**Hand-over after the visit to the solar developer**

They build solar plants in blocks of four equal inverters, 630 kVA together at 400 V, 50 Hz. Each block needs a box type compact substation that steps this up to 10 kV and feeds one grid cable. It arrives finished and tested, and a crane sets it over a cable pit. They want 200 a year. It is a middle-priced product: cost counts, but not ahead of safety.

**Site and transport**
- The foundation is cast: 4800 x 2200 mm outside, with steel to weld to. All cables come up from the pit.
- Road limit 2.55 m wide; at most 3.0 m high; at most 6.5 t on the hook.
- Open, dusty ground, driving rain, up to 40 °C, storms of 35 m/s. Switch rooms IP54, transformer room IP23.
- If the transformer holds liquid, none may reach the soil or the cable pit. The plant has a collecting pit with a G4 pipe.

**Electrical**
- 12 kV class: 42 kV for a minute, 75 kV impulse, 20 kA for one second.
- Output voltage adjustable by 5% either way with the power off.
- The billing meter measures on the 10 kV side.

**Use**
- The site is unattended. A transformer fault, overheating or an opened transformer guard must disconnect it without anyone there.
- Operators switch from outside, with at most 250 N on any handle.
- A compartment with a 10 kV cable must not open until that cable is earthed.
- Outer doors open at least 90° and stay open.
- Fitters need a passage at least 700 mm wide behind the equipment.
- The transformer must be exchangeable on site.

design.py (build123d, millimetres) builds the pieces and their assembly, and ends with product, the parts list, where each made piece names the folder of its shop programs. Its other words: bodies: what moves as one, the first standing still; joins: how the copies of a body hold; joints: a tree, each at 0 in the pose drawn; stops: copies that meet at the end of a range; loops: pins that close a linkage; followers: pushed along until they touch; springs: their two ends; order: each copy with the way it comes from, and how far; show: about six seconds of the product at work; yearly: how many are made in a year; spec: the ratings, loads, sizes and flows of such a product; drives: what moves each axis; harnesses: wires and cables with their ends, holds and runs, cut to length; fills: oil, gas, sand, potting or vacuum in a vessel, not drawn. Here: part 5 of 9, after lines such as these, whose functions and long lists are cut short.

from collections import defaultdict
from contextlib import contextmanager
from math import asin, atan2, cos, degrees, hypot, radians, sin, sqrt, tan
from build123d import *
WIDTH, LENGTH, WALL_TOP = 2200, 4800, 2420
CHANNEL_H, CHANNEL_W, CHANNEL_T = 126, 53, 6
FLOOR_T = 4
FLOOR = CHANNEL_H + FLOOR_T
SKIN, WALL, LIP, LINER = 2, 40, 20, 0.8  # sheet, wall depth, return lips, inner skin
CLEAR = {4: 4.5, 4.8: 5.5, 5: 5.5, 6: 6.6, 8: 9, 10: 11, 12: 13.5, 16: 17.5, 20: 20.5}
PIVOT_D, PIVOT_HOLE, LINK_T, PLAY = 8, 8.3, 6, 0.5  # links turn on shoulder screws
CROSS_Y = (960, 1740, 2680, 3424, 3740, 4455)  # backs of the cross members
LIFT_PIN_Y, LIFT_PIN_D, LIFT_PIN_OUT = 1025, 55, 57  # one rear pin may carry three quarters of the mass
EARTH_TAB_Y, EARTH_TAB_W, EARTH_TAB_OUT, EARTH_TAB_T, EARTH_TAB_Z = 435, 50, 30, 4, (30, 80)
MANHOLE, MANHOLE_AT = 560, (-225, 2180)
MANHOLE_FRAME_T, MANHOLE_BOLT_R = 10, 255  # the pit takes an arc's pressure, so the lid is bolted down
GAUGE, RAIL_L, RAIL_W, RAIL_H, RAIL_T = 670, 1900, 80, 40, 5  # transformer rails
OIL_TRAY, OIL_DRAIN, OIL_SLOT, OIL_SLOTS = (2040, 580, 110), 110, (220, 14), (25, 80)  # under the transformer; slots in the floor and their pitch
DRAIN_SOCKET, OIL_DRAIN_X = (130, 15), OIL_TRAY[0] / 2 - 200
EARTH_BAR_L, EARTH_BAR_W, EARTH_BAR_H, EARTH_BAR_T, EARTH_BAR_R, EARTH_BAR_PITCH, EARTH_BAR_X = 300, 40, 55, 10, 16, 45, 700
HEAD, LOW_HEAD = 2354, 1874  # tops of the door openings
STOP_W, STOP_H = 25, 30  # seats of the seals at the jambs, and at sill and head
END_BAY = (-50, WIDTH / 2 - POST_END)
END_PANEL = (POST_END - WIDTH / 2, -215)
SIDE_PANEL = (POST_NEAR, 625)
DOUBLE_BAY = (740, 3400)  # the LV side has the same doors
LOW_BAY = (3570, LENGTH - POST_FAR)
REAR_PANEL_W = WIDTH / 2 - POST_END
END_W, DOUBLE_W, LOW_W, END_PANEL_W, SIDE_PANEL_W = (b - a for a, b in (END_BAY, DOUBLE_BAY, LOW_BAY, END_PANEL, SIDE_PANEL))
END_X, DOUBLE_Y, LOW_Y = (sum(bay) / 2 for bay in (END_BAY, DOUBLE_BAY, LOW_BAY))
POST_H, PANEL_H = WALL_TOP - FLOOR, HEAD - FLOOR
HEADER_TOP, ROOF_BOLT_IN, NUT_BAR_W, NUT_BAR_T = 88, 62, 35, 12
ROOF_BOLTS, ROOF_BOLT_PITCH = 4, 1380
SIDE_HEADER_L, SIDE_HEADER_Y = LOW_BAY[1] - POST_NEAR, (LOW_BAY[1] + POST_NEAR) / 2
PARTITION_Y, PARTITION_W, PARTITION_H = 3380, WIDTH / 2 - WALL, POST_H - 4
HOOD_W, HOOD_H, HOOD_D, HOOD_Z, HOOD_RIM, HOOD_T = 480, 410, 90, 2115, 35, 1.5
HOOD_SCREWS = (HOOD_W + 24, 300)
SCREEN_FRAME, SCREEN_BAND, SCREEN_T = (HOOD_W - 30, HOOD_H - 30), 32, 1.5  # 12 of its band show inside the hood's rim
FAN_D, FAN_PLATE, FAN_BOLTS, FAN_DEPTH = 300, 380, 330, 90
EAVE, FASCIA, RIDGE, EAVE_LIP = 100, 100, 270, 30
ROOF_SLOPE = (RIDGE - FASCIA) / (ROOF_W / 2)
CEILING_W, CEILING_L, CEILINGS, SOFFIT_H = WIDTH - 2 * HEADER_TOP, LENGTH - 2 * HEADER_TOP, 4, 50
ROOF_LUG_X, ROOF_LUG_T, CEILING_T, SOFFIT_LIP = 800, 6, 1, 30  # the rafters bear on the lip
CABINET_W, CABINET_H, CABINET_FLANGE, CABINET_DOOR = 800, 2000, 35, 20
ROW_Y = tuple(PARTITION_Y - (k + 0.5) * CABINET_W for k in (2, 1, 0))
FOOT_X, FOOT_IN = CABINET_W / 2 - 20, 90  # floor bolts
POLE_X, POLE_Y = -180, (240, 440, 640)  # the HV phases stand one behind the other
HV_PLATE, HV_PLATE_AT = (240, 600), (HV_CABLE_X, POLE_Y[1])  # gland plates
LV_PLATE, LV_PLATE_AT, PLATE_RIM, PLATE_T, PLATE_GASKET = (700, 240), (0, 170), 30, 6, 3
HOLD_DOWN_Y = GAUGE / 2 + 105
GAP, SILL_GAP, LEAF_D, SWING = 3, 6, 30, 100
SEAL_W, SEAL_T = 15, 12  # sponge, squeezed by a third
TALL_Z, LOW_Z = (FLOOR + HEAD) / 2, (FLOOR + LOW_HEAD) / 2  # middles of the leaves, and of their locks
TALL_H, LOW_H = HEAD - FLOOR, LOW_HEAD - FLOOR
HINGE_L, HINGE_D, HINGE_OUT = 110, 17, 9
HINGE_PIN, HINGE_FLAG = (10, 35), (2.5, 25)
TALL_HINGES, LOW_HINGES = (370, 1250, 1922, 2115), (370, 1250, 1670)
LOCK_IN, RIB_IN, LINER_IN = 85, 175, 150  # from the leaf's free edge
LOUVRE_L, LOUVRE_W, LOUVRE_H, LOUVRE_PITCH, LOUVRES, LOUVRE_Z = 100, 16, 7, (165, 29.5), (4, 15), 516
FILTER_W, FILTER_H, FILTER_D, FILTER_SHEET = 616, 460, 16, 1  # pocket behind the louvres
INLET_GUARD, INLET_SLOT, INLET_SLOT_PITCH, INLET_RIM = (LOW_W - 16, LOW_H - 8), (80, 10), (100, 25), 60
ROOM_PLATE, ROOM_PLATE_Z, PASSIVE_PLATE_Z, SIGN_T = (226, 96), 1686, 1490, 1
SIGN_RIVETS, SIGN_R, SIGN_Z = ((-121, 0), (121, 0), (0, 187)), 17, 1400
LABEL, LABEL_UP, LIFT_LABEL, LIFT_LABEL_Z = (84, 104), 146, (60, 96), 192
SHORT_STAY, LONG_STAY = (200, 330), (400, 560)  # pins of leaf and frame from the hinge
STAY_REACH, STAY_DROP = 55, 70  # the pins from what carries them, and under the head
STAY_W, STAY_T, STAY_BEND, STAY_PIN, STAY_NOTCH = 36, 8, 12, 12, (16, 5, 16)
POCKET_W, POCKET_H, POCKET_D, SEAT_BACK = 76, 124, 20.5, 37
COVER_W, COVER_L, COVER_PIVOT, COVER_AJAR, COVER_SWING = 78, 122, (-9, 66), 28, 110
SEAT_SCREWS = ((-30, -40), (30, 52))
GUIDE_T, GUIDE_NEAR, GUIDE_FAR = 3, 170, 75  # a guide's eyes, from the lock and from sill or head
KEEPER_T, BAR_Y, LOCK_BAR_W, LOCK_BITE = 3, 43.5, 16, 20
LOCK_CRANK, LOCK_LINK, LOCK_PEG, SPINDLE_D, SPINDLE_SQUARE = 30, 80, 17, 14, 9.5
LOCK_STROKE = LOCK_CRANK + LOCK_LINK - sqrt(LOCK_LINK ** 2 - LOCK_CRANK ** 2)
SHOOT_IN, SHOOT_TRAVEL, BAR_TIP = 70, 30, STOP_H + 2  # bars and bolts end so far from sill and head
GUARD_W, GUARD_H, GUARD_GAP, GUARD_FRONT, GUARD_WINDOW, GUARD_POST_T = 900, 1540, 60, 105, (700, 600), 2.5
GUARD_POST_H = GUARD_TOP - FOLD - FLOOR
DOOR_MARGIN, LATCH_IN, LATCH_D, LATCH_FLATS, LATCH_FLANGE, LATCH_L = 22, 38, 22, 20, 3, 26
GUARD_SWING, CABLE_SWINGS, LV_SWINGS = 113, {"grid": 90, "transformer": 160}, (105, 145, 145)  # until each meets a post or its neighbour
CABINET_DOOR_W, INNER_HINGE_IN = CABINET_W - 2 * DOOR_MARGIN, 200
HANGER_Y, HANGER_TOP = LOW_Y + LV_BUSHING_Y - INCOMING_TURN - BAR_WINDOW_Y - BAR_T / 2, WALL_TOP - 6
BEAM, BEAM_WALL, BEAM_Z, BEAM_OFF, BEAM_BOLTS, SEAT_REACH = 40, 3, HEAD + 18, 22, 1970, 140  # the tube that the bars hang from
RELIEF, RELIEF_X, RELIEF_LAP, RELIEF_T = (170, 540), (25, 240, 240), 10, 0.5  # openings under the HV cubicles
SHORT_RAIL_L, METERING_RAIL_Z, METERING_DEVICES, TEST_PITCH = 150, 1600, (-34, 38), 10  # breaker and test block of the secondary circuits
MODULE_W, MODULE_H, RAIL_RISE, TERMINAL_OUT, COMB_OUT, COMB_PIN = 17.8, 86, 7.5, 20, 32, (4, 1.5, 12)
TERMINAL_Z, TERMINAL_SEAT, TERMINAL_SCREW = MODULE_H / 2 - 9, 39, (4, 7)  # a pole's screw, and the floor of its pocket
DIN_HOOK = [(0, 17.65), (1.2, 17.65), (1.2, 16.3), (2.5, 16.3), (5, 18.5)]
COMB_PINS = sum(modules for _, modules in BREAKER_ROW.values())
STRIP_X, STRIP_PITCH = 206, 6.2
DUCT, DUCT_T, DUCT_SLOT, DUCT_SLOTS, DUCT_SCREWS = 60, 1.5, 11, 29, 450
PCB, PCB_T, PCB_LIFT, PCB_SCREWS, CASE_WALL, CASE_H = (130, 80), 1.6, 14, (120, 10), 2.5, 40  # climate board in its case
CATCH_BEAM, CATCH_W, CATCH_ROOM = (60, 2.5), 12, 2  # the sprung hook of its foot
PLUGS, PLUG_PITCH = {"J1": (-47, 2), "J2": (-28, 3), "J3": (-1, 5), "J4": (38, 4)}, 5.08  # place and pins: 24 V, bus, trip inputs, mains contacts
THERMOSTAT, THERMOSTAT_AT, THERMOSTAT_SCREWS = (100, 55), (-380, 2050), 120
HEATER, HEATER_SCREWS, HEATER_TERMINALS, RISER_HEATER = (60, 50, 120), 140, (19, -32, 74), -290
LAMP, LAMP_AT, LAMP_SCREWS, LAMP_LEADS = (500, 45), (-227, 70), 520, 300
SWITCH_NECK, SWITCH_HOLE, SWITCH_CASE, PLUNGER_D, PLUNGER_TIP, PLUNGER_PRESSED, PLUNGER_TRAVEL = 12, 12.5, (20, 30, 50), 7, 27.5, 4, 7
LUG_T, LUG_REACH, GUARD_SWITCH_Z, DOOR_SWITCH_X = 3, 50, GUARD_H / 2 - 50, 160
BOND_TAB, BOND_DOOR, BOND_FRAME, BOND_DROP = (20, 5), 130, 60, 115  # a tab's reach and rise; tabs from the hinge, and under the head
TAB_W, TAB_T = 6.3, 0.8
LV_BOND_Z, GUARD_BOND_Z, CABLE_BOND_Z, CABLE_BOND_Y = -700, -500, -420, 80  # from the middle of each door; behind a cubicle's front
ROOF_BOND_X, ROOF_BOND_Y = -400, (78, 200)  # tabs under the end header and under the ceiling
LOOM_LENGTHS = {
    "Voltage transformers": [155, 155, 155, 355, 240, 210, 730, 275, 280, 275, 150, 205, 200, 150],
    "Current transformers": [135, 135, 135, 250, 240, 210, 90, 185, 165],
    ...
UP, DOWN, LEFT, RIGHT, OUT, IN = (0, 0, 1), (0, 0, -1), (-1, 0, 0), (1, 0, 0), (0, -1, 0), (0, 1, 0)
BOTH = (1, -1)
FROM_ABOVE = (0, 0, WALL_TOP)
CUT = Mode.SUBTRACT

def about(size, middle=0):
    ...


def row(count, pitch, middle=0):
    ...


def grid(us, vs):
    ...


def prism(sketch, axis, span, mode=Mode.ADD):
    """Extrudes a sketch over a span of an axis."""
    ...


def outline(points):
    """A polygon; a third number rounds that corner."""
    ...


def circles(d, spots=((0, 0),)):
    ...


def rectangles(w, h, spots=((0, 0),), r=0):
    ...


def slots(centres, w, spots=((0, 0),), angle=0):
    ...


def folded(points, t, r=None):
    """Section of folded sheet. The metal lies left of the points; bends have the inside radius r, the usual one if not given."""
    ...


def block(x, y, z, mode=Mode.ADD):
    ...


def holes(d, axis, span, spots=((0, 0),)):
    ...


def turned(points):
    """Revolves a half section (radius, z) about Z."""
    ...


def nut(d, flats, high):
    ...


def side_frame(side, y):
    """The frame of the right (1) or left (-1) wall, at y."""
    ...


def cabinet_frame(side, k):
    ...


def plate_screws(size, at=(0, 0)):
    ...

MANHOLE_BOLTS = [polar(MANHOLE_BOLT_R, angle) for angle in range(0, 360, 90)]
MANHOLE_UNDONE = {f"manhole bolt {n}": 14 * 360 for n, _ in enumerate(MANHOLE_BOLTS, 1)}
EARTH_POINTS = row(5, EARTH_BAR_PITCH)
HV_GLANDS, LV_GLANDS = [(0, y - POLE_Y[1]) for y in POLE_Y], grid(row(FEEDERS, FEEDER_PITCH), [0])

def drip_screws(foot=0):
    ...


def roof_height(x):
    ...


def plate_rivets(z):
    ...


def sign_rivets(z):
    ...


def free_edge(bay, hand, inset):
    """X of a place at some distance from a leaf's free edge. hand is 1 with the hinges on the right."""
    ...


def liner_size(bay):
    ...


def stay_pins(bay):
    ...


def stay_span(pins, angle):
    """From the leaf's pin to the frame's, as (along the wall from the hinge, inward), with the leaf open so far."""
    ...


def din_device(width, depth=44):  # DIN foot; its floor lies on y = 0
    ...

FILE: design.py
def modular_case(modules):
    din_device(modules * MODULE_W)
    block(about(modules * MODULE_W), (-68, -44), about(45))


def pole_terminals(poles):  # comb terminal
    prism(rectangles(7, COMB_PIN[1], grid(row(poles, MODULE_W), [-COMB_OUT])), "Z", (MODULE_H / 2 - 14, MODULE_H / 2), CUT)
    holes(7, "Y", (-44, -TERMINAL_SEAT), grid(row(poles, MODULE_W), about(2 * TERMINAL_Z)))


def make_miniature_breaker(poles):
    with BuildPart() as p:
        modular_case(poles)
        pole_terminals(poles)
        holes(TERMINAL_SCREW[0], "Y", (-TERMINAL_SEAT, -COMB_OUT), grid(row(poles, MODULE_W), [TERMINAL_Z]))
        block(about(poles * MODULE_W - 6), (-76, -68), (2, 9))  # toggle
    return p.part


def make_terminal_screw():
    d, length = TERMINAL_SCREW
    with BuildPart() as p:
        turned([(0, -length), (d / 2, -length), (d / 2, 0), (3, 0), (3, 3), (0, 3)])
        prism(rectangles(6, 1), "Z", (1.8, 3), CUT)
    return p.part


def make_surge_protector():
    with BuildPart() as p:
        modular_case(3)
        pole_terminals(3)
        prism(rectangles(10, 5, grid(row(3, MODULE_W), [12])), "Y", (-68, -67), CUT)  # state windows
    return p.part


def make_tap_fuse_holder():
    with BuildPart() as p:
        modular_case(3)
        pole_terminals(3)
        prism(rectangles(MODULE_W - 4, 6, grid(row(3, MODULE_W), [17])), "Y", (-73, -68))  # grips of the fuse carriers
    return p.part


def make_comb_busbar():  # comb
    with BuildPart() as p:
        prism(rectangles(COMB_PINS * MODULE_W, 20, r=2), "Z", (0, 16))
        prism(rectangles(*COMB_PIN[:2], grid(row(COMB_PINS, MODULE_W), [0])), "Z", (-COMB_PIN[2], 0))
    return p.part


def make_power_supply():
    with BuildPart() as p:
        modular_case(4)
        holes(4, "Y", (-44, -39), [(x, MODULE_H / 2 - 8) for side in about(2 * MODULE_W) for x in about(STRIP_PITCH, side)])
    return p.part


def make_service_socket():
    with BuildPart() as p:
        modular_case(2.5)
        holes(39, "Y", (-68, -50.5))
        holes(5.2, "Y", (-68, -30), grid(about(19), [0]))
    return p.part


STRIP = {"earth": ("PE",), "fans": ("Fan L", "Fan N", "PE"), "right guard": ("+24V", "Right guard"), "oil": ("+24V", "Oil hot"),
         "volts": ("Ua", "Ub", "Uc", "Un"), "trip": ("Trip", "Control N"), "LV bus": ("Bus A", "Bus B"),
         "lamp": ("Light L", "Light N", "PE"), "grid heater": ("Heater on", "Heater N", "PE"), "transformer heater": ("Heater on", "Heater N", "PE"),
         "fuse": ("+24V", "Fuse blown"), "HV bus": ("Bus A", "Bus B"), "HV trip": ("Trip", "Control N"),
         "screen": ("Supply", "GND", "Bus A", "Bus B")}  # the terminals of each outgoing cable
STRIP_WAYS = [(cable, net) for cable, nets in STRIP.items() for net in nets]


def make_terminal_strip():
    with BuildPart() as p:
        din_device(len(STRIP_WAYS) * STRIP_PITCH + 16)
        holes(4, "Y", (-44, -38), grid(row(len(STRIP_WAYS), STRIP_PITCH), about(MODULE_H - 24)))
    return p.part


def make_test_block():
    """Shorts the current transformers before it parts them from the meter."""
    with BuildPart() as p:
        din_device(4 * TEST_PITCH + 16)
        holes(5, "Y", (-44, -38), grid(row(4, TEST_PITCH), about(MODULE_H - 24)))
        block(about(4 * TEST_PITCH + 16), (-68, -44), about(45))
        prism(rectangles(6, 14, grid(row(4, TEST_PITCH), [0])), "Y", (-76, -68))  # sliding links
    return p.part


def make_wiring_duct():
    length = (DUCT_SLOTS + 1) * MODULE_W
    with BuildPart() as p:
        block(about(length), (-DUCT, 0), about(DUCT))
        block(about(length), (-DUCT, -DUCT_T), about(DUCT - 2 * DUCT_T), CUT)
        prism(rectangles(DUCT_SLOT, DUCT - 16, grid(row(DUCT_SLOTS, MODULE_W), [-DUCT / 2])), "Z", about(DUCT), CUT)
        holes(CLEAR[5], "Y", (-DUCT_T, 0), grid(about(DUCT_SCREWS), [0]))
        for z in about(DUCT):
            block(about(length), (3 - DUCT, 6 - DUCT), about(1, z), CUT)  # grooves for the lid
    return p.part


def make_duct_lid():
    half = [(-DUCT_T, DUCT / 2 + DUCT_T), (6, DUCT / 2 + DUCT_T), (6, DUCT / 2), (3.1, DUCT / 2 - 0.45), (3.1, DUCT / 2), (0, DUCT / 2)]
    with BuildPart() as p:
        prism(outline(half + [(y, -z) for y, z in half[::-1]]), "X", about((DUCT_SLOTS + 1) * MODULE_W))
    return p.part


PCB_HOLES = grid(about(PCB_SCREWS[0]), PCB_SCREWS[1:])
CASE_W, CASE_ROOM = PCB[0] + 1 + 2 * CASE_WALL, (PCB[0] + 1, PCB[1] + 1)
PLUG_WINDOW = [x + s * (pins * PLUG_PITCH / 2 + 2) for s, (x, pins) in ((-1, PLUGS["J1"]), (1, PLUGS["J4"]))]


def make_climate_board():
    """Switches the heaters by humidity, and trips main breaker and fuse switch on an open guard, hot oil or a blown fuse."""
    with BuildPart() as p:
        prism(rectangles(*PCB, r=2), "Z", (0, PCB_T))
        holes(3.2, "Z", (0, PCB_T), PCB_HOLES)
    return p.part


def make_controller_base():
    """The board lies on two bosses, and on ledges under its sockets and its far edge. The foot's lower hook stands on a beam that bends aside
    as it snaps on the rail; a screwdriver in its tongue draws it back."""
    (span, t), (lip, *hook) = CATCH_BEAM, [(y, -z) for y, z in DIN_HOOK[1:]]
    (gap, edge), sole = lip, hook[-1][0]
    with BuildPart() as p:
        din_device(CASE_W, PCB_LIFT + PCB_T - 0.2)
        prism(rectangles(*CASE_ROOM, r=2), "Y", (-CASE_H, -PCB_LIFT), CUT)
        prism(rectangles(PCB[0] - 3, PCB[1] - 4, r=2) - circles(9, PCB_HOLES), "Y", (-PCB_LIFT, -3), CUT)
        holes(2.3, "Y", (-PCB_LIFT, -2), PCB_HOLES)
        block(PLUG_WINDOW, (-CASE_H, 4 - PCB_LIFT), (PCB[1] / 2, MODULE_H / 2), CUT)
        block(about(CASE_W), (0, sole), (edge, 0), CUT)
        block(about(span), (0, sole), (edge - t - CATCH_ROOM, edge), CUT)
        block(about(CATCH_W + 2 * CATCH_ROOM), (0, sole), (-MODULE_H / 2, edge), CUT)
        block(about(span), (gap, sole), (edge - t, edge))
        block(about(CATCH_W), (gap, sole), (edge - t, edge), CUT)
        prism(outline([*hook, (sole, -MODULE_H / 2 - 8), (gap, -MODULE_H / 2 - 8)]), "X", about(CATCH_W))
        prism(rectangles(7, 2.5, [(0, -MODULE_H / 2 - 4)]), "Y", (gap, sole), CUT)
    return p.part


def make_controller_cover():
    """Its two wells clamp the board; slots let the cabinet's air reach the sensor."""
    rim = -PCB_LIFT - PCB_T
    with BuildPart() as p:
        prism(rectangles(CASE_W, MODULE_H), "Y", (-CASE_H, rim))
        fillet(p.faces().sort_by(Axis.Y)[0].edges(), 2)
        prism(rectangles(*CASE_ROOM, r=2) - circles(11.5, PCB_HOLES), "Y", (CASE_WALL - CASE_H, rim), CUT)
        holes(7, "Y", (-CASE_H, rim - 3), PCB_HOLES)
        holes(3.4, "Y", (-CASE_H, rim), PCB_HOLES)
        block(PLUG_WINDOW, (rim - 16, rim), (PCB[1] / 2, MODULE_H / 2), CUT)
        prism(slots(14, 2, grid(row(6, 5, -42), [-26]), 90), "Y", (-CASE_H, CASE_WALL - CASE_H), CUT)
    return p.part


def make_room_thermostat():
    w, depth = THERMOSTAT
    with BuildPart() as p:
        prism(rectangles(w, w, r=6), "Y", (0, depth))
        prism(slots(THERMOSTAT_SCREWS, 16), "Y", (0, 3))
        prism(circles(40), "Y", (depth, depth + 8))  # dial
        holes(CLEAR[4.8], "Y", (0, 3), grid(about(THERMOSTAT_SCREWS), [0]))
    return p.part


def make_cabinet_heater():
    """A finned profile on a foot that lies on y = 0, with its terminal block on top."""
    w, depth, high = HEATER
    x, y, z = HEATER_TERMINALS
    with BuildPart() as p:
        prism(rectangles(w, 10, [(0, -5)]) + rectangles(2, depth, grid(row(7, (w - 2) / 6), [-depth / 2])), "Z", about(high))
        prism(rectangles(22, 16, [(x, y)], r=2), "Z", (high / 2, z))
        prism(slots(HEATER_SCREWS, 16, angle=90), "Y", (-SKIN, 0))
        holes(CLEAR[4.8], "Y", (-SKIN, 0), grid([0], about(HEATER_SCREWS)))
    return p.part


def make_aisle_lamp():
    length, w = LAMP
    with BuildPart() as p:
        prism(outline([(0, -w / 2), (w, -w / 2, 18), (w, w / 2, 18), (0, w / 2)]), "X", about(length))
        prism(slots(LAMP_SCREWS, 16), "Y", (0, SKIN))
        prism(circles(16, grid(about(LAMP_LEADS), [0])), "Y", (-2 * SKIN, 0))  # cable entries
        holes(CLEAR[4.8], "Y", (0, SKIN), grid(about(LAMP_SCREWS), [0]))
    return p.part


def make_limit_switch():
    """Its shoulder lies on z = 0."""
    with BuildPart() as p:
        prism(rectangles(*SWITCH_CASE[:2], r=2), "Z", (-SWITCH_CASE[2], 0))
        prism(circles(SWITCH_NECK), "Z", (0, 14))
        holes(PLUNGER_D + 0.1, "Z", (-15, 14))
        holes(PLUNGER_D + 4.1, "Z", (-15 - PLUNGER_TRAVEL, -12))
    return p.part


def make_switch_plunger():
    r = PLUNGER_D / 2
    with BuildPart() as p:
        turned([(0, -15), (r + 2, -15), (r + 2, -12), (r, -12), (r, PLUNGER_TIP, 2.5), (0, PLUNGER_TIP)])
    return p.part


def make_switch_nut():
    return nut(SWITCH_NECK, 17, 4)


def switch_lug(joggle):
    """Welded behind a door's frame; it holds a limit switch at its origin, so much nearer the door."""
    steps = [(LUG_REACH - 30, 0), (LUG_REACH - 30, joggle)] if joggle else []
    with BuildPart() as p:
        prism(folded([(-16, 0), *steps, (LUG_REACH + 10, joggle)], LUG_T), "Z", about(36))
        holes(SWITCH_HOLE, "Y", (0, LUG_T))
    return p.part


DOOR_JOGGLE = WALL - CABINET_DOOR - GUARD_POST_T


def make_guard_switch_lug():
    return switch_lug(0)


def make_door_switch_lug():
    return switch_lug(DOOR_JOGGLE)


def make_bond_tab():
    """A foot on z = 0 for two spot welds, and a blade along X."""
    reach, rise = BOND_TAB
    with BuildPart() as p:
        prism(rectangles(28, 14, [(-10, 0)], r=2), "Z", (0, TAB_T))
        block((4 - TAB_T, 4), about(TAB_W), (0, rise))
        block((4 - TAB_T, reach), about(TAB_W), about(TAB_T, rise))  # quick-connect tab 6.3
    return p.part


# ---------------------------------------------------------------- putting it together

places = defaultdict(list)  # piece: where its copies stand
bodies = defaultdict(list, station=[])
joins, joints, stops, loops, followers, springs, drives, mates, fills, harnesses, order = ([] for _ in range(11))
sides = {}  # cabinet: its left and right side, and what spans between them
lintels = {}  # stop at a door's head: the header or panel over it
switch_leads, frame_tabs, foot_bolts = {}, {}, {}  # ends and bolts that wait for their wires
bench = [{"frame": Location(), "body": "station", "steps": order}]


def point(*p):
    """A point of the present frame, in the product's."""
    return [round(v, 3) for v in (bench[-1]["frame"] * Pos(*p)).position]


def heading(way):
    frame = bench[-1]["frame"]
    return [round(v, 6) for v in (frame * Pos(*way)).position - frame.position]


def aim(at, way):
    """A place whose Z points the given way."""
    return Plane(at, x_dir=IN if abs(way[0]) > 1e-6 else RIGHT, z_dir=way).location


@contextmanager
def within(frame=Location(), body=None):
    """What follows is placed in this frame, and moves with this body."""
    bench.append({**bench[-1], "frame": bench[-1]["frame"] * frame, "body": body or bench[-1]["body"]})
    yield
    bench.pop()


def step(names, way, travel, then=(), **more):
    """One step of the order, told from the place outward: so far along the way, then any further moves."""
    path = [heading(move) for move in (tuple(travel * v for v in way), *then) if any(move)]
    moves = {} if "in_place" in more else {"path": path} if then else {"from": heading(way), "travel": travel}
    bench[-1]["steps"].append({"put": list(names), **moves, **more})


@contextmanager
def group(name, way, travel=100, **more):
    """What follows is built aside and put in as one."""
    bench.append({**bench[-1], "steps": []})
    yield
    steps = bench.pop()["steps"]
    bench[-1]["steps"].append({"group": name, "steps": steps})
    step([f"@{name}"], way, travel, **more)


def copy_of(piece, place, body=None):
    places[piece].append(bench[-1]["frame"] * place)
    name = f"{piece}-{len(places[piece])}"
    bodies[body or bench[-1]["body"]].append(name)
    return name


def join(these, those, by="weld"):
    joins.extend([a, b, by] for a in ([these] if isinstance(these, str) else these) for b in ([those] if isinstance(those, str) else those))


def fit(piece, place, way=UP, travel=100, to=(), by="weld", body=None, **more):
    """Puts one copy, or a list of them, in place in one step, and joins each to others."""
    names = [copy_of(piece, p, body) for p in (place if isinstance(place, list) else [place])]
    step(names, way, travel, **more)
    join(names, to, by)
    return names if isinstance(place, list) else names[0]


def fasten(piece, spots, way, travel=30, **more):
    """Screws, nuts or rivets that bear at these points and come from the given way."""
    return fit(piece, [aim(spot, way) for spot in spots], way, travel, **more)


def bolted(d, length, spots, way, grip, clear=2, **more):
    """Bolts with conical washers, their heads at these points, and a nut on each behind the grip."""
    bolts = fasten(f"Washer bolt M{d}x{length}", spots, way, length + clear, **more)
    fasten(f"Nut M{d}", [tuple(Vector(spot) - Vector(way) * grip) for spot in spots], tuple(-v for v in way), length - grip + clear, **more)
    return bolts


def joint(name, kind, at, axis, span=None, on=None, **more):
    """A joint that moves the body of the same name."""
    joints.append({"name": name, "type": kind, "on": on or bench[-1]["body"], "moves": name, "at": point(*at), "axis": heading(axis),
                   **({"range": list(span)} if span else {}), **more})
    return name


def stop(name, ends, *between):
    stops.extend({"joint": name, "at": end, "between": list(between)} for end in ends)


def terminal(on, by, at, out, across=None, **more):
    """The end of a wire. `across` is the way of its row, or of a ring's stud."""
    return {"on": on, "by": by, "at": point(*at), "out": heading(out), **({"row": heading(across)} if across else {}), **more}


def earth_point(n, k, out):
    """Puts a bolt in a hole of an earth bar, and gives the end under it; `out` is in the bar's frame."""
    spot = (EARTH_POINTS[k], EARTH_BAR_H, 0)
    with within(bench[-1]["frame"].inverse() * places["Earth bar"][n - 1]):
        bolt, = fasten("Washer bolt M10x20", [spot], IN, 22, then=[(0, 0, 500), (0, WALL_TOP, 0)])
        return terminal(bolt, "ring M10", spot, out, IN)


def bond(name, start, end, length, mm2):
    harnesses.append({"name": name, "after": end["on"], "ends": {"part": start, "earth": end}, "runs": [["part", length, "earth"]],
                      "wires": [["PE", "part.1", "earth.1", f"{mm2} mm2 green-yellow flex"]]})


COLOURS = {"PE": "green-yellow", "N": "blue", "n": "blue", "Un": "blue", "GND": "blue", "Supply": "red", "+24V": "red", "A": "white", "B": "violet",
           "b": "black", "Ub": "black", "c": "grey", "Uc": "grey"}  # by a net's last word; the others are brown
CABLE_D = {"3x1.5 cable": 7.1, "4x1.5 cable": 7.8, "3x0.75 cable": 6, "2x0.75 cable": 5.6, "2x0.5 screened cable": 5.4, "4x0.5 screened cable": 6.2}


def colour(net):
    return COLOURS.get(net.split()[-1], "brown")


class Loom:
    """A harness of the auxiliary circuits. Ends and holds are given in the present frame."""

    def __init__(self, name):
        self.name, self.lengths = name, iter(LOOM_LENGTHS[name])
        self.ends, self.holds, self.runs, self.wires, self.cables = {}, {}, [], [], []

    def end(self, name, on, by, at, out, across=None, **more):
        self.ends[name] = terminal(on, by, at, out, across, **more)
        return name

    def ferrules(self, name, on, at, out, across=RIGHT, pitch=STRIP_PITCH):
        return self.end(name, on, "ferrule", at, out, across, pitch=pitch)

    def hold(self, kind, at, along, **how):
        name = f"{kind} {sum(known.startswith(kind) for known in self.holds) + 1}"
        self.holds[name] = {**how, "at": point(*at), "along": heading(along)}
        return name

    def tie(self, bar, at, along):
        return self.hold("tie", at, along, tie=bar)

    def mount(self, on, at, along):
        """A self-adhesive tie base."""
        return self.hold("mount", at, along, by="glue", on=on)

    def grommet(self, bore, at, way, along, **more):
        """Puts a grommet in from the given way."""
        copy, = fasten(f"Grommet {bore}", [at], way, 15, **more)
        return self.hold("grommet", tuple(Vector(at) - Vector(way) * SKIN), along, by=copy)

    def run(self, *stations, **more):
        """Ends and holds by name, with any points that the fitter leads it by."""
        via = []
        for station in stations[:-1]:
            via += [station, next(self.lengths)] if isinstance(station, str) else [point(*station)]
        self.runs.append({"via": [*via, stations[-1]], **more})
        return stations[-1]

    def bundle(self, *stations):
        return self.run(*stations, cover="ties")

    def wire(self, net, mm2, amps, *pins):
        """From each pin to the next."""
        self.wires += [[net, a, b, f"{mm2} mm2 {colour(net)} flex", *[amps] * bool(amps)] for a, b in zip(pins, pins[1:])]

    def cable(self, kind, start, end, nets, amps):
        cores = [[net, str(n), str(n), colour(net), *[amps] * (net != "PE")] for n, net in enumerate(nets, 1)]
        self.cables.append({"kind": kind, "d": CABLE_D[kind], "from": start, "to": end, "cores": cores})

    def lay(self):
        """After the last step of the order so far."""
        parts = {"ends": self.ends, "holds": self.holds, "runs": self.runs, "wires": self.wires, "cables": self.cables}
        harnesses.append({"name": self.name, "after": order[-1]["put"][-1], **{key: value for key, value in parts.items() if value}})


def bond_tab(at, way, out, to, **more):
    """Welds a tab on a face that looks the given way, and gives the end that is pushed on it."""
    tab = fit("Bond tab", Plane(at, x_dir=out, z_dir=way).location, way, 20, to=to, **more)
    return terminal(tab, "spade 6.3", tuple(Vector(at) + Vector(out) * BOND_TAB[0] + Vector(way) * BOND_TAB[1]), out)


def tab_bond(name, part, frame):
    loom = Loom(f"Bond of {name}")
    loom.ends.update(part=part, frame=frame)
    loom.run("frame", "part")
    loom.wire("PE", 4, 0, "frame.1", "part.1")
    loom.lay()


def limit_switch(name, place, worked_by, pressed, then=()):
    """With its nut, about its shoulder; its plunger follows the given copy."""
    with within(place):
        unit = [copy_of("Limit switch", Pos()), copy_of("Switch plunger", Pos(0, 0, -pressed), name)]
        step(unit, DOWN, 30, then)
        fit("Switch nut", Pos(0, 0, LUG_T), UP, 30)
        joint(name, "slide", (0, 0, 7), UP, (pressed - PLUNGER_TRAVEL, pressed))
        followers.append({"joint": name, "between": [unit[1], worked_by], "toward": 1})
        switch_leads[name] = terminal(unit[0], "lead", (0, SWITCH_CASE[1] / 2, 12 - SWITCH_CASE[2]), IN)


def build_base():
    with group("base", UP):
        right = fit("Base side", side_frame(1, LENGTH / 2))
        cross = fit("Cross member", [Pos(0, y, 0) * Rot(Z=180) for y in CROSS_Y], LEFT, to=right)
        left = fit("Base side", side_frame(-1, LENGTH / 2), LEFT, to=cross)
        front = fit("Base end", Pos(), OUT, to=[right, left])
        rear = fit("Base end", Pos(0, LENGTH, 0) * Rot(Z=180), IN, to=[right, left])
        for side, beam in ((1, right), (-1, left)):
            with within(side_frame(side, LENGTH / 2)):
                for x, s in zip(about(LENGTH - 2 * LIFT_PIN_Y), (-1, 1)):
                    member = cross[4 if s == side else 0]
                    gusset = fit("Pin gusset", Pos(x, CHANNEL_W, CHANNEL_H / 2) * Rot(Y=90 - 90 * s), IN, to=[beam, member])
                    pin = fit("Lifting pin", aim((x, 0, CHANNEL_H / 2), OUT), OUT, to=[beam, gusset])
                    fit("Pin plate", Pos(x, -LIFT_PIN_OUT, CHANNEL_H / 2), OUT, to=pin)
                fit("Earth tab", [Pos(x, 0, 0) for x in about(LENGTH - 2 * EARTH_TAB_Y)], OUT, to=beam)
        lobby = fit("Lobby floor", Pos(0, 0, CHANNEL_H), to=[right, left, front, cross[0]])
        floor = fit("Switch room floor", Pos(0, 0, CHANNEL_H), to=[right, left, *cross[:4]])
        deck = fit("Transformer floor", Pos(0, LOW_Y, CHANNEL_H), to=[right, left, rear, *cross[3:]])
        fit("Manhole frame", Pos(*MANHOLE_AT, CHANNEL_H - MANHOLE_FRAME_T), DOWN, 150, to=floor)
        fit("Row nut bar", [Pos(0, y, CHANNEL_H) for y in about(2 * (CABINET_W + FOOT_X), ROW_Y[1])], DOWN, 150, to=floor)
        for piece, place in (("HV gland frame", cabinet_frame(1, 0) * Pos(*HV_PLATE_AT)), ("LV gland frame", cabinet_frame(-1, 1) * Pos(*LV_PLATE_AT))):
            fit(piece, place * Pos(0, 0, -FLOOR_T - PLATE_T), DOWN, 150, to=floor)
        sump = fit("Oil tray", Pos(0, LOW_Y, CHANNEL_H), DOWN, 150, to=deck)
        fit("Drain socket", Pos(OIL_DRAIN_X, LOW_Y, CHANNEL_H - OIL_TRAY[2]), DOWN, 150, to=sump)
        fit("Transformer rail", [Pos(0, y, FLOOR) for y in about(GAUGE, LOW_Y)], to=deck)
        fit("Earth bar", Pos(EARTH_BAR_X, LOW_Y, FLOOR) * Rot(Z=90) * Rot(X=90), to=deck)
        fit("Floor nut bar", [aim((0, y, CHANNEL_H), DOWN) * Rot(Z=90) for y in about(2 * HOLD_DOWN_Y, LOW_Y)], DOWN, 150, to=deck)
    return lobby, floor, deck


def build_walls(lobby, floor, deck):
    mid, panel_z, flip = FLOOR + POST_H / 2, FLOOR + PANEL_H / 2, Rot(Y=180)
    rear_wall = Pos(0, LENGTH, 0) * Rot(Z=180)
    near = {1: fit("Door corner post", Pos(WIDTH / 2, 0, mid), to=lobby), -1: fit("Plain corner post", Pos(-WIDTH / 2, 0, mid) * Rot(Z=-90), to=lobby)}
    far = {side: fit("Rear corner post", Pos(side * WIDTH / 2, LENGTH, mid) * Rot(Y=90 - 90 * side) * Rot(Z=90), to=deck) for side in BOTH}
    lined = []

    def panel(kind, place, to):
        lined.append((kind, place, fit(f"{kind} panel", place, UP, POST_H, to=to)))
        return lined[-1][2]

    def opening(piece, frame, top, under, over, posts):
        with within(frame):
            sill = fit(piece, Pos(0, 0, FLOOR), OUT, to=[under, *posts]) if under else None
            head = fit(piece, Pos(0, 0, top) * flip, OUT, to=[over, *posts])
        lintels[head] = over
        return sill, head

    jamb = fit("End jamb", Pos((END_PANEL[1] + END_BAY[0]) / 2, 0, panel_z), to=lobby)
    sheet = panel("End", Pos(sum(END_PANEL) / 2, 0, panel_z), [lobby, jamb, near[-1]])
    top = fit("End header", Pos(0, 0, HEAD), to=[jamb, sheet, *near.values()])
    frame_tabs["roof"] = bond_tab((ROOF_BOND_X, ROOF_BOND_Y[0], WALL_TOP - SKIN), DOWN, RIGHT, top, then=[(0, 200, 0)])
    seats = {"end": opening("End door stop", Pos(END_X, 0, 0), HEAD, lobby, top, [jamb, near[1]])}
    sheets = [panel("Rear", rear_wall * Pos(-side * REAR_PANEL_W / 2, 0, panel_z), [deck, far[side]]) for side in BOTH]
    join(*sheets)
    fit("End header", rear_wall * Pos(0, 0, HEAD), to=[*sheets, *far.values()])
    halves = []
    for side in BOTH:
        hand = Rot(Y=90 - 90 * side)
        jamb = fit("Side jamb", side_frame(side, (SIDE_PANEL[1] + DOUBLE_BAY[0]) / 2) * Pos(0, 0, panel_z) * hand, to=lobby)
        mullion = fit("Mullion", side_frame(side, (DOUBLE_BAY[1] + LOW_BAY[0]) / 2) * Pos(0, 0, panel_z), to=deck)
        sheet = panel("Side", side_frame(side, sum(SIDE_PANEL) / 2) * Pos(0, 0, panel_z), [lobby, jamb, near[side]])
        halves.append(fit("HV partition" if side > 0 else "LV partition", Pos(0, PARTITION_Y, FLOOR), UP, POST_H, to=[deck, mullion]))
        with within(side_frame(side, LOW_Y)):
            transom = fit("Fan panel", Pos(0, 0, HOOD_Z), OUT, to=[mullion, far[side]])
        top = fit("Side header", side_frame(side, SIDE_HEADER_Y) * Pos(0, 0, HEAD), to=[near[side], sheet, jamb, mullion, transom, far[side]])
        fit("Header baffle", side_frame(side, PARTITION_Y + WALL - 5) * Pos(0, 0, HEAD), IN, 60, to=top, then=[(-side * 200, 0, 0)])
        fit("Beam seat", side_frame(side, HANGER_Y - BEAM_OFF + (BEAM + NUT_BAR_T) / 2) * Pos(0, 0, HEAD), (-side, 0, 0), 200, to=top)
        seats[side, "double"] = opening("Double door stop", side_frame(side, DOUBLE_Y), HEAD, floor, top, [jamb, mullion])
        seats[side, "low"] = opening("Low door stop", side_frame(side, LOW_Y), LOW_HEAD, deck if side > 0 else None, transom, [mullion, far[side]])
        if side < 0:
            with within(side_frame(side, LOW_Y)):
                fit("Inlet guard", Pos(0, WALL, FLOOR + INLET_GUARD[1] / 2), IN, 50, to=[deck, mullion, far[side], seats[side, "low"][1]],
                    then=[(0, 0, 100), (0, 200, 0), FROM_ABOVE])
        with within(side_frame(side, DOUBLE_BAY[0])):
            fit("Row filler", Pos(0, 0, FLOOR + CABINET_H / 2) * hand, IN, to=[lobby, jamb])
    join(*halves)
    return seats, lined


def line_walls(lined):
    for kind, place, sheet in lined:
        with within(place):
            foam = fit(f"{kind} foam", Pos(), IN, 60, to=sheet, by="glue")
            fit(f"{kind} liner", Pos(), IN, 60, to=foam, by="glue")


def close_floor():
    top = PLATE_GASKET - 0.5  # the gasket is squeezed by a sixth
    for name, frame, size, at, d, spots in (("HV", cabinet_frame(1, 0), HV_PLATE, HV_PLATE_AT, 50, HV_GLANDS),
                                            ("LV", cabinet_frame(-1, 1), LV_PLATE, LV_PLATE_AT, 63, LV_GLANDS)):
        with within(frame * Pos(*at)):
            fit(f"{name} gland gasket", Pos())
            fit(f"{name} gland plate", Pos(0, 0, top))
            fasten("Washer bolt M6x25", [(x, y, top + PLATE_T) for x, y in plate_screws(size)], UP)
            glands = fasten(f"Gland M{d}", [(x, y, top + PLATE_T) for x, y in spots], UP)
            mates.append([glands[0], f"gland M{d}"])
    fit("Relief plate", [cabinet_frame(1, k) * Pos(x, POLE_Y[1], 0) for k, x in enumerate(RELIEF_X)], to="Switch room floor-1", by="glue")
    with within(Pos(*MANHOLE_AT, FLOOR)):
        fit("Manhole lid", Pos(0, 0, -FLOOR_T), body=joint("manhole lid", "slide", (0, 0, 0), UP, (0, 300), loose=True, after=MANHOLE_UNDONE))


def bolt_manhole():
    """Once the roof is on. The fitter comes in by the end door."""
    with within(Pos(*MANHOLE_AT, FLOOR)):
        for (name, turns), (x, y) in zip(MANHOLE_UNDONE.items(), MANHOLE_BOLTS):
            by_door = [(0, 0, 500), (0, 450 - MANHOLE_AT[1] - y, 0), (END_X - MANHOLE_AT[0] - x, 0, 0), (0, -570, 0), (WIDTH, 0, 0)]
            joint(name, "screw", (x, y, -FLOOR_T - MANHOLE_FRAME_T / 2), UP, (0, turns), pitch=1.5, comes_out=True)
            fasten("Washer bolt M10x20", [(x, y, 0)], UP, body=name, then=by_door, aside=taken_off("end door"))


def build_fans():
    for side, name in ((1, "right fan"), (-1, "left fan")):
        with within(side_frame(side, LOW_Y) * Pos(0, 0, HOOD_Z)):
            unit = [copy_of("Fan case", Pos(0, -2, 0)), copy_of("Fan impeller", Pos(0, -2, 0), joint(name, "hinge", (0, 40, 0), OUT))]
            step(unit, OUT, 200)
            drives.append({"joint": name, "by": unit, "rated": 0.4, "peak": 0.6, "speed": 8400, "brake": False})
            fasten("Tapping screw", [(x, -2, z) for x, z in grid(about(FAN_BOLTS), about(FAN_BOLTS))], OUT)
            with group(f"{name} hood", OUT):
                hood = fit("Fan hood", Pos())
                frame = fit("Screen frame", Pos(0, HOOD_T - HOOD_D, 0), IN, to=hood)  # spot welds
                fit("Hood screen", Pos(0, HOOD_T + SCREEN_T - HOOD_D, 0), IN, to=frame)
            fasten("Tapping screw", [(x, -HOOD_T, z) for x, z in grid(*map(about, HOOD_SCREWS))], OUT)
            fit("Drip rail", Pos(0, 0, LOW_HEAD - HOOD_Z), OUT)
            fasten("Tapping screw", [(x, -HOOD_T, z) for x, z in drip_screws(LOW_HEAD - HOOD_Z)], OUT)


def build_roof():
    bolts = grid(about(WIDTH - 2 * ROOF_BOLT_IN), row(ROOF_BOLTS, ROOF_BOLT_PITCH, SIDE_HEADER_Y))
    bays, rear = row(CEILINGS, CEILING_L / CEILINGS, LENGTH / 2), Pos(0, LENGTH, 0) * Rot(Z=180)
    fit("Partition seal", Pos(0, PARTITION_Y, FLOOR + PARTITION_H), to=["HV partition-1", "LV partition-1"], by="glue")
    with within(Pos(0, 0, WALL_TOP)):
        with group("roof", UP, 300):
            soffits = [fit("Side soffit", side_frame(-1, LENGTH / 2))]
            ends = fit("End soffit", [Pos(), rear], to=soffits)
            soffits.append(fit("Side soffit", side_frame(1, LENGTH / 2), to=ends))
            for side in BOTH:
                fit("Roof nut bar", Pos(side * (WIDTH / 2 - ROOF_BOLT_IN), SIDE_HEADER_Y, SKIN), (side, 0, 0), 200, to=soffits[side > 0])
            trays = [fit("Ceiling tray", Pos(0, y, 0), to=soffits) for y in bays]
            tab = bond_tab((ROOF_BOND_X, ROOF_BOND_Y[1], 0), DOWN, RIGHT, trays[0])
            fit("Roof insulation", Pos(0, LENGTH / 2, 0), to=trays, by="glue")
            rafters = fit("Rafter", [Pos(0, y + 15, SOFFIT_H) for y in bays], to=soffits)
            sheets = [fit("Roof sheet", Pos(0, LENGTH / 2, 0) * Rot(Z=90 - 90 * side), (side, 0, 0), 1300, to=[*rafters, soffits[side > 0]]) for side in BOTH]
            join(*sheets)
            fit("Gable", Pos(0, -EAVE, 0), OUT, to=[*sheets, ends[0]])
            fit("Gable", rear * Pos(0, -EAVE, 0), IN, to=[*sheets, ends[1]])
            for side, sheet in zip(BOTH, sheets):
                fit("Roof lug", [Pos(side * ROOF_LUG_X, y, roof_height(ROOF_LUG_X)) * Rot(Y=degrees(atan2(side * ROOF_SLOPE, 1)))
                                 for y in (bays[0], bays[-1])], to=sheet)
        for x, y in bolts:
            by_manhole = [(MANHOLE_AT[0] - x, 0, 0), (0, MANHOLE_AT[1] - MANHOLE - y, 0), (0, 0, 150 - POST_H), (0, MANHOLE, 0), (0, 0, -300)]
            by_fan_hole = [(0, LOW_Y - y, 0), (0, 0, HOOD_Z - WALL_TOP), (x / 4, 0, 0)]
            fasten("Washer bolt M12x30", [(x, y, -SKIN)], DOWN, 35, then=by_manhole if y < PARTITION_Y else by_fan_hole,
                   aside={"Manhole lid-1": [0, 0, 300]})
    tab_bond("roof", tab, frame_tabs["roof"])


FRONT_DOORS = ("end door", "HV door", "right transformer door")
HANDED = {1: "Right", -1: "Left"}
ACTIVE_LEAVES, PASSIVE_LEAVES = ("Active leaf", "LV active leaf"), ("Passive leaf", "LV passive leaf")
LIFT_OFF = {"way": UP, "travel": HINGE_PIN[1] + 5, "then": [(0, -300, 0)]}  # an open door's way off its pins


def lock(name, sheet, high, kind):
    """Rain cover, wing handle, disc, two links and two bars, about the lock's middle. Returns the moves that unlock it."""
    y, z = COVER_PIVOT
    cover, handle, back = f"{name} cover", f"{name} handle", BAR_Y + LINK_T
    fit(f"{kind} bar guide", [Rot(Y=turn) for turn in (0, 180)], IN, to=sheet)
    seat, wing = copy_of("Lock seat", Pos()), copy_of("Lock handle", Pos(0, POCKET_D - PLAY, 0), handle)
    flap = copy_of("Lock cover", Pos(0, y, z) * Rot(X=-COVER_AJAR), cover)
    step([seat, wing, flap], OUT, 100)
    fit("Lock strap", Pos(), IN)
    fasten("Washer bolt M6x12", [(u, SEAT_BACK + SKIN, v) for u, v in SEAT_SCREWS], IN)
    joint(cover, "hinge", (0, y, z), LEFT, (-COVER_AJAR, COVER_SWING - COVER_AJAR), holds_by=[seat, flap])
    stop(cover, [-COVER_AJAR], flap, seat)
    joint(handle, "hinge", (0, SEAT_BACK, 0), IN, (0, 90), holds_by=[seat, wing])
    bars = []
    for way, end in ((1, "upper"), (-1, "lower")):
        bars.append(joint(f"{name} {end} bar", "slide", (0, BAR_Y + LINK_T / 2, way * GUIDE_NEAR), (0, 0, -way), (0, LOCK_STROKE)))
        fit(f"{kind} lock bar", Rot(Y=90 - 90 * way) * Pos(0, BAR_Y, LOCK_CRANK + LOCK_LINK), (0, 0, way), high / 2, body=bars[-1])
    disc = fit("Lock disc", Pos(0, BAR_Y, 0), IN, body=handle)
    fasten("Washer bolt M6x12", [(0, back, 0)], IN, body=handle)
    stop(handle, (0, 90), disc, seat)
    for way, end, bar in zip(BOTH, ("upper", "lower"), bars):
        crank, pin = (0, back, way * LOCK_CRANK), (0, back, way * (LOCK_CRANK + LOCK_LINK))
        rod = joint(f"{name} {end} link", "hinge", crank, IN, on=handle)
        fit("Lock link", Rot(Y=90 - 90 * way) * Pos(0, back + PLAY, LOCK_CRANK), IN, body=rod)
        fasten("Pivot screw", [crank], IN, body=handle)
        fasten("Pivot screw", [pin], IN, body=bar)
        loops.append({"between": [rod, bar], "at": point(*pin), "axis": heading(IN)})
    if name in FRONT_DOORS:
        fit("Lock label", Pos(0, 0, LABEL_UP), OUT, to=sheet, by="glue")
    return {handle: 90}

def leaves():
    """Each leaf: name, piece, frame at its middle, bay, height, hand, hinge post, opening, heights of room plate and sign."""
    yield "end door", "End leaf", Pos(END_X, 0, TALL_Z), END_W, TALL_H, 1, "Door corner post-1", "end", ROOM_PLATE_Z, SIGN_Z
    for side, room, posts in ((1, "HV", ("Side jamb-1", "Mullion-1")), (-1, "LV", ("Mullion-2", "Side jamb-2"))):
        left, right = (side_frame(side, DOUBLE_Y) * Pos(x, 0, TALL_Z) for x in about(DOUBLE_W / 2))
        plate_z, sign_z = (PASSIVE_PLATE_Z, SIGN_Z) if side > 0 else (None, None)
        yield f"{room} left door", PASSIVE_LEAVES[side < 0], left, DOUBLE_W / 2, TALL_H, -1, posts[0], (side, "double"), plate_z, None
        yield f"{room} door", ACTIVE_LEAVES[side < 0], right, DOUBLE_W / 2, TALL_H, 1, posts[1], (side, "double"), None, sign_z
    yield ("right transformer door", "Right louvred leaf", side_frame(1, LOW_Y) * Pos(0, 0, LOW_Z), LOW_W, LOW_H, 1, "Rear corner post-1", (1, "low"),
           ROOM_PLATE_Z, SIGN_Z)


def hinge_places(bay, high, hand):
    heights = [z - TALL_Z for z in TALL_HINGES] if high == TALL_H else [z - LOW_Z for z in LOW_HINGES]
    return [Pos(hand * (bay - GAP) / 2, -HINGE_OUT, z) for z in heights]


def dress_openings(seats):
    """What is welded to the house for each leaf, before it is painted."""
    for name, _, frame, bay, high, hand, hinge_post, opening, *_ in leaves():
        with within(frame):
            fit(f"{HANDED[hand]} hinge pin", hinge_places(bay, high, hand), OUT, to=hinge_post)
            head = seats[opening][1]
            fit("Stay bracket", Pos(hand * ((bay - GAP) / 2 - stay_pins(bay)[1]), WALL, high / 2 - STAY_DROP), IN, to=[head, lintels[head]])
            frame_tabs[name] = bond_tab((hand * (bay / 2 - BOND_FRAME), WALL, high / 2 - STOP_H + 8), IN, DOWN, head, then=[(0, 80, 0), FROM_ABOVE])
    with within(Pos(DOOR_SWITCH_X, WALL - DOOR_JOGGLE, HEAD - STOP_H / 2 - LUG_REACH)):
        fit("Door switch lug", Rot(Y=-90), IN, to=seats["end"][1])
        limit_switch("door switch", aim((0, LUG_T, 0), OUT) * Rot(Z=90), "End leaf-1", PLUNGER_PRESSED, [(0, 0, -120), (WALL_TOP, 0, 0)])


def hang_doors(seats):
    for name, piece, frame, bay, high, hand, _, opening, plate_z, sign_z in leaves():
        tall, middle = high == TALL_H, frame.position.Z
        axis_at, axis = (hand * (bay - GAP) / 2, -HINGE_OUT, 0), (0, 0, hand)
        with within(frame):
            swing = {"at": point(*axis_at), "axis": heading(axis), "angle": 90}
            with within(body=name), group(name, **LIFT_OFF, turn=swing):
                sheet = fit(piece, Pos())
                fit(f"{HANDED[hand]} hinge socket", hinge_places(bay, high, hand), OUT, to=sheet)
                if not tall:
                    fit("Low rib", Pos(free_edge(bay, hand, RIB_IN), SKIN, 0), IN, to=sheet)  # spot welds
                    pocket = fit("Filter pocket", Pos(0, SKIN, LOUVRE_Z - middle), IN, to=sheet)
                fit("Stay lug", Pos(axis_at[0] - hand * stay_pins(bay)[0], SKIN, high / 2 - STAY_DROP), IN, to=sheet)
                tab = bond_tab((hand * (bay / 2 - BOND_DOOR), SKIN, high / 2 - BOND_DROP), IN, (hand, 0, 0), sheet)
                if piece in PASSIVE_LEAVES:
                    active = name.replace(" left", "")
                    first = {f"{active} handle": 90, active: SWING}
                    free = dict(first)
                    fit("Meeting strip", Pos(bay / 2, 0, 0), IN, to=sheet)
                    for way, end in ((1, "upper"), (-1, "lower")):
                        x, z = free_edge(bay, hand, SHOOT_IN), way * (high / 2 - BAR_TIP - LOCK_BITE - 10)
                        place, bolt = Pos(x, 0, z) * Rot(Y=90 - 90 * way), f"{name} {end} bolt"
                        unit = [copy_of("Shoot bolt case", place), copy_of("Shoot bolt", place, bolt)]
                        step(unit, IN, 100)
                        join(unit[0], sheet)
                        joint(bolt, "slide", (x, BAR_Y + 5, z), (0, 0, -way), (0, SHOOT_TRAVEL), holds_by=unit)
                        stop(bolt, (0, SHOOT_TRAVEL), *unit)
                        free[bolt] = SHOOT_TRAVEL
                rivets = []
                if plate_z:
                    fit("Brass room plate" if piece == "Passive leaf" else "Room plate", Pos(0, 0, plate_z - middle), OUT)
                    rivets += plate_rivets(plate_z - middle)
                if sign_z:
                    fit("Warning sign", Pos(0, 0, sign_z - middle), OUT)
                    rivets += sign_rivets(sign_z - middle)
                if rivets:
                    fasten("Rivet 4x3", [(x, -SIGN_T, z) for x, z in rivets], OUT)
                elif piece in ACTIVE_LEAVES:
                    fit("Warning label", Pos(0, 0, SIGN_Z - middle), OUT, to=sheet, by="glue")
                if tall:
                    kind = "End" if bay == END_W else "Wide"
                    with within(Pos(free_edge(bay, hand, LINER_IN + 15 + liner_size(bay)[0] / 2), SKIN, 0)), group(f"{name} lining", IN):
                        liner = fit(f"{kind} leaf liner", Pos(), to=sheet)
                        fit(f"{kind} leaf wool", Pos(), OUT, to=liner, by="glue")
                else:
                    fit("Filter mat", Pos(0, SKIN, LOUVRE_Z - middle), UP, FILTER_H + 20, to=pocket, by="rests", then=[(0, 200, 0)])
                if piece not in PASSIVE_LEAVES:
                    with within(Pos(free_edge(bay, hand, LOCK_IN), 0, 0)):
                        free = lock(name, sheet, high, "Tall" if tall else "Low")
                for y in (LIFT_PIN_Y, LENGTH - LIFT_PIN_Y):  # over each lifting pin
                    if heading(OUT)[0] > 0 and abs(y - frame.position.Y) < bay / 2:
                        fit("Lifting label", Pos(y - frame.position.Y, 0, LIFT_LABEL_Z - middle), OUT, to=sheet, by="glue")
            joint(name, "hinge", axis_at, axis, (0, SWING), after=free)
            tab_bond(name, tab, frame_tabs[name])
            if piece in PASSIVE_LEAVES:
                continue
            kind, inset = ("Double keeper", (LOCK_IN - SHOOT_IN) / 2 - GAP) if piece in ACTIVE_LEAVES else ("Keeper", LOCK_IN)
            for way, seat in zip((-1, 1), seats[opening]):  # the keepers are set to the hung leaf
                place = Pos(free_edge(bay, hand, inset), WALL, way * high / 2) * Rot(Y=90 + 90 * way)
                rise = HEAD - 135 - middle - way * high / 2
                travel, clear = (40, [(0, 20, 0), (hand * 170, 0, 0)]) if kind == "Keeper" else (340, [(0, 3, 0)])
                fit(kind, place, (hand, 0, 0), travel, to=seat, then=[*clear, (0, 0, rise), (0, 80, 0), FROM_ABOVE])


def taken_off(*doors):
    """These leaves, with all that they carry, stand in front of their opening."""
    return {copy: heading((0, -300, 0)) for body, members in bodies.items() if body.startswith(doors) for copy in members}


def seal_openings(seats):
    """Once the keepers are welded, the leaves are taken off again while the seals are stuck on."""
    for piece, frame, opening, doors in (
            ("End seal", Pos(END_X, 0, TALL_Z), "end", ["end door"]),
            *(("Double seal", side_frame(side, DOUBLE_Y) * Pos(0, 0, TALL_Z), (side, "double"), [f"{room} door", f"{room} left door"])
              for side, room in zip(BOTH, ("HV", "LV"))),
            ("Low seal", side_frame(1, LOW_Y) * Pos(0, 0, LOW_Z), (1, "low"), ["right transformer door"])):
        with within(frame * Pos(0, WALL - SKIN, 0)):
            fit(piece, Pos(), OUT, to=seats[opening], by="glue", then=[FROM_ABOVE], aside=taken_off(*doors))
            if piece == "Double seal":
                fit("Meeting seal", Pos(SEAL_W / 2 - SKIN, 0, 0), OUT, to=f"Meeting strip-{len(places[piece])}", by="glue", body=doors[1],
                    then=[FROM_ABOVE], aside=taken_off(doors[0]))


def fit_stays():
    for name, _, frame, bay, high, hand, *_ in leaves():
        hinge, z, pins = (bay - GAP) / 2, high / 2 - STAY_DROP, stay_pins(bay)
        door_pin, frame_pin = ((hand * (hinge - along), y + STAY_REACH, z) for along, y in zip(pins, (SKIN, WALL)))
        with within(frame):
            stay = joint(f"{name} stay", "hinge", door_pin, UP, on=name)
            (u, v), way_in = stay_span(pins, 0), [(0, 100, 0), FROM_ABOVE]
            place = Pos(*door_pin) * Pos(0, 0, -STAY_T / 2 - PLAY) * Rot(Z=degrees(atan2(v, -hand * u))) * Rot(X=90 + 90 * hand)
            bar = fit("Long door stay" if pins == LONG_STAY else "Door stay", place, DOWN, 5, body=stay, then=way_in)
            fasten("Stay screw", [door_pin], DOWN, 20, body=name, then=[(hand * 50, 0, 0), *way_in])
            pin, = fasten("Stay screw", [frame_pin], DOWN, 20, then=[(hand * 50, 0, 0), *way_in])
            loops.append({"between": [stay, "station"], "type": "slot", "at": point(*frame_pin), "axis": heading(UP),
                          "along": heading((-hand * u / hypot(u, v), v / hypot(u, v), 0))})
            stop(name, [SWING], bar, pin)


def inner_hinges(w, h, hand, turn):
    return [Pos(hand * (w / 2 + HINGE_OUT), -HINGE_OUT, z) * Rot(Z=turn) for z in about(h - 2 * INNER_HINGE_IN)]


def hinge_pins(w, h, hand, post):
    fit("Hinge pin half", inner_hinges(w, h, hand, 45 - 45 * hand), OUT, to=post)


@contextmanager
def hung(name, piece, w, h, hand, swing, first, cam_way):
    """A guard or cabinet door about its middle, with a quarter-turn latch, lowered on its pins open; what follows is fitted to it."""
    x, latch, cam_y = -hand * (w / 2 - LATCH_IN), f"{name} latch", LATCH_L - LATCH_FLANGE - CABINET_DOOR
    axis_at, axis = (hand * (w / 2 + HINGE_OUT), -HINGE_OUT, 0), (0, 0, hand)
    with within(body=name), group(name, **LIFT_OFF, turn={"at": point(*axis_at), "axis": heading(axis), "angle": 80}):
        sheet = fit(piece, Pos())
        fit("Hinge socket half", inner_hinges(w, h, hand, 225 - 45 * hand), (hand, 0, 0), to=sheet)
        unit = [copy_of("Latch housing", Pos(x, -CABINET_DOOR, 0)), copy_of("Latch wing", Pos(x, cam_y - LATCH_L, 0), latch)]
        step(unit, OUT, 100)
        join(unit[0], sheet, "snap")
        yield sheet
    fit("Latch cam", Pos(x, cam_y, 0) * Rot(Y=90 + 90 * hand), IN, 20, body=latch, then=[(hand * 25, 0, 0), *cam_way])
    joint(name, "hinge", axis_at, axis, (0, swing), after={**first, latch: 90})
    joint(latch, "hinge", (x, -10, 0), IN, (0, 90), on=name, holds_by=unit)


def guard_frame():
    return side_frame(1, LOW_Y) * Pos(0, GUARD_FRONT, FLOOR + GUARD_H / 2 + GUARD_GAP)


def set_guard_posts(deck):
    with within(guard_frame()):
        middle = Pos(0, 0, (GUARD_POST_H - GUARD_H) / 2 - GUARD_GAP)
        posts = fit("Guard post", [middle * Rot(Y=turn) * Pos(GUARD_W / 2 + DOOR_MARGIN, 0, 0) for turn in (0, 180)], IN, to=deck)
        for pair in zip(posts, ("Rear corner post-1", "Mullion-1")):
            join(*pair)
        hinge_pins(GUARD_W, GUARD_H, -1, posts[1])
        frame_tabs["guard"] = bond_tab((-GUARD_W / 2, GUARD_POST_T, GUARD_BOND_Z), IN, RIGHT, posts[1], then=[(0, 80, 0), FROM_ABOVE])
        with within(Pos(GUARD_W / 2 - LUG_REACH, GUARD_POST_T, GUARD_SWITCH_Z)):
            fit("Guard switch lug", Pos(), IN, to=posts[0])
            limit_switch("right guard switch", aim((0, LUG_T, 0), OUT), "Guard door-1", PLUNGER_PRESSED)


def hang_guard():
    first = {"right transformer door handle": 90, "right transformer door": SWING}
    with within(guard_frame()):
        with hung("right guard", "Guard door", GUARD_W, GUARD_H, -1, GUARD_SWING, first, [(0, 60, 0), FROM_ABOVE]) as sheet:
            fit("Guard mesh", Pos(0, SKIN - CABINET_DOOR, 0), IN, to=sheet)
            tab = bond_tab((BOND_FRAME - GUARD_W / 2, SKIN - CABINET_DOOR, GUARD_BOND_Z + BOND_DOOR), IN, DOWN, sheet)
        tab_bond("guard", tab, frame_tabs["guard"])
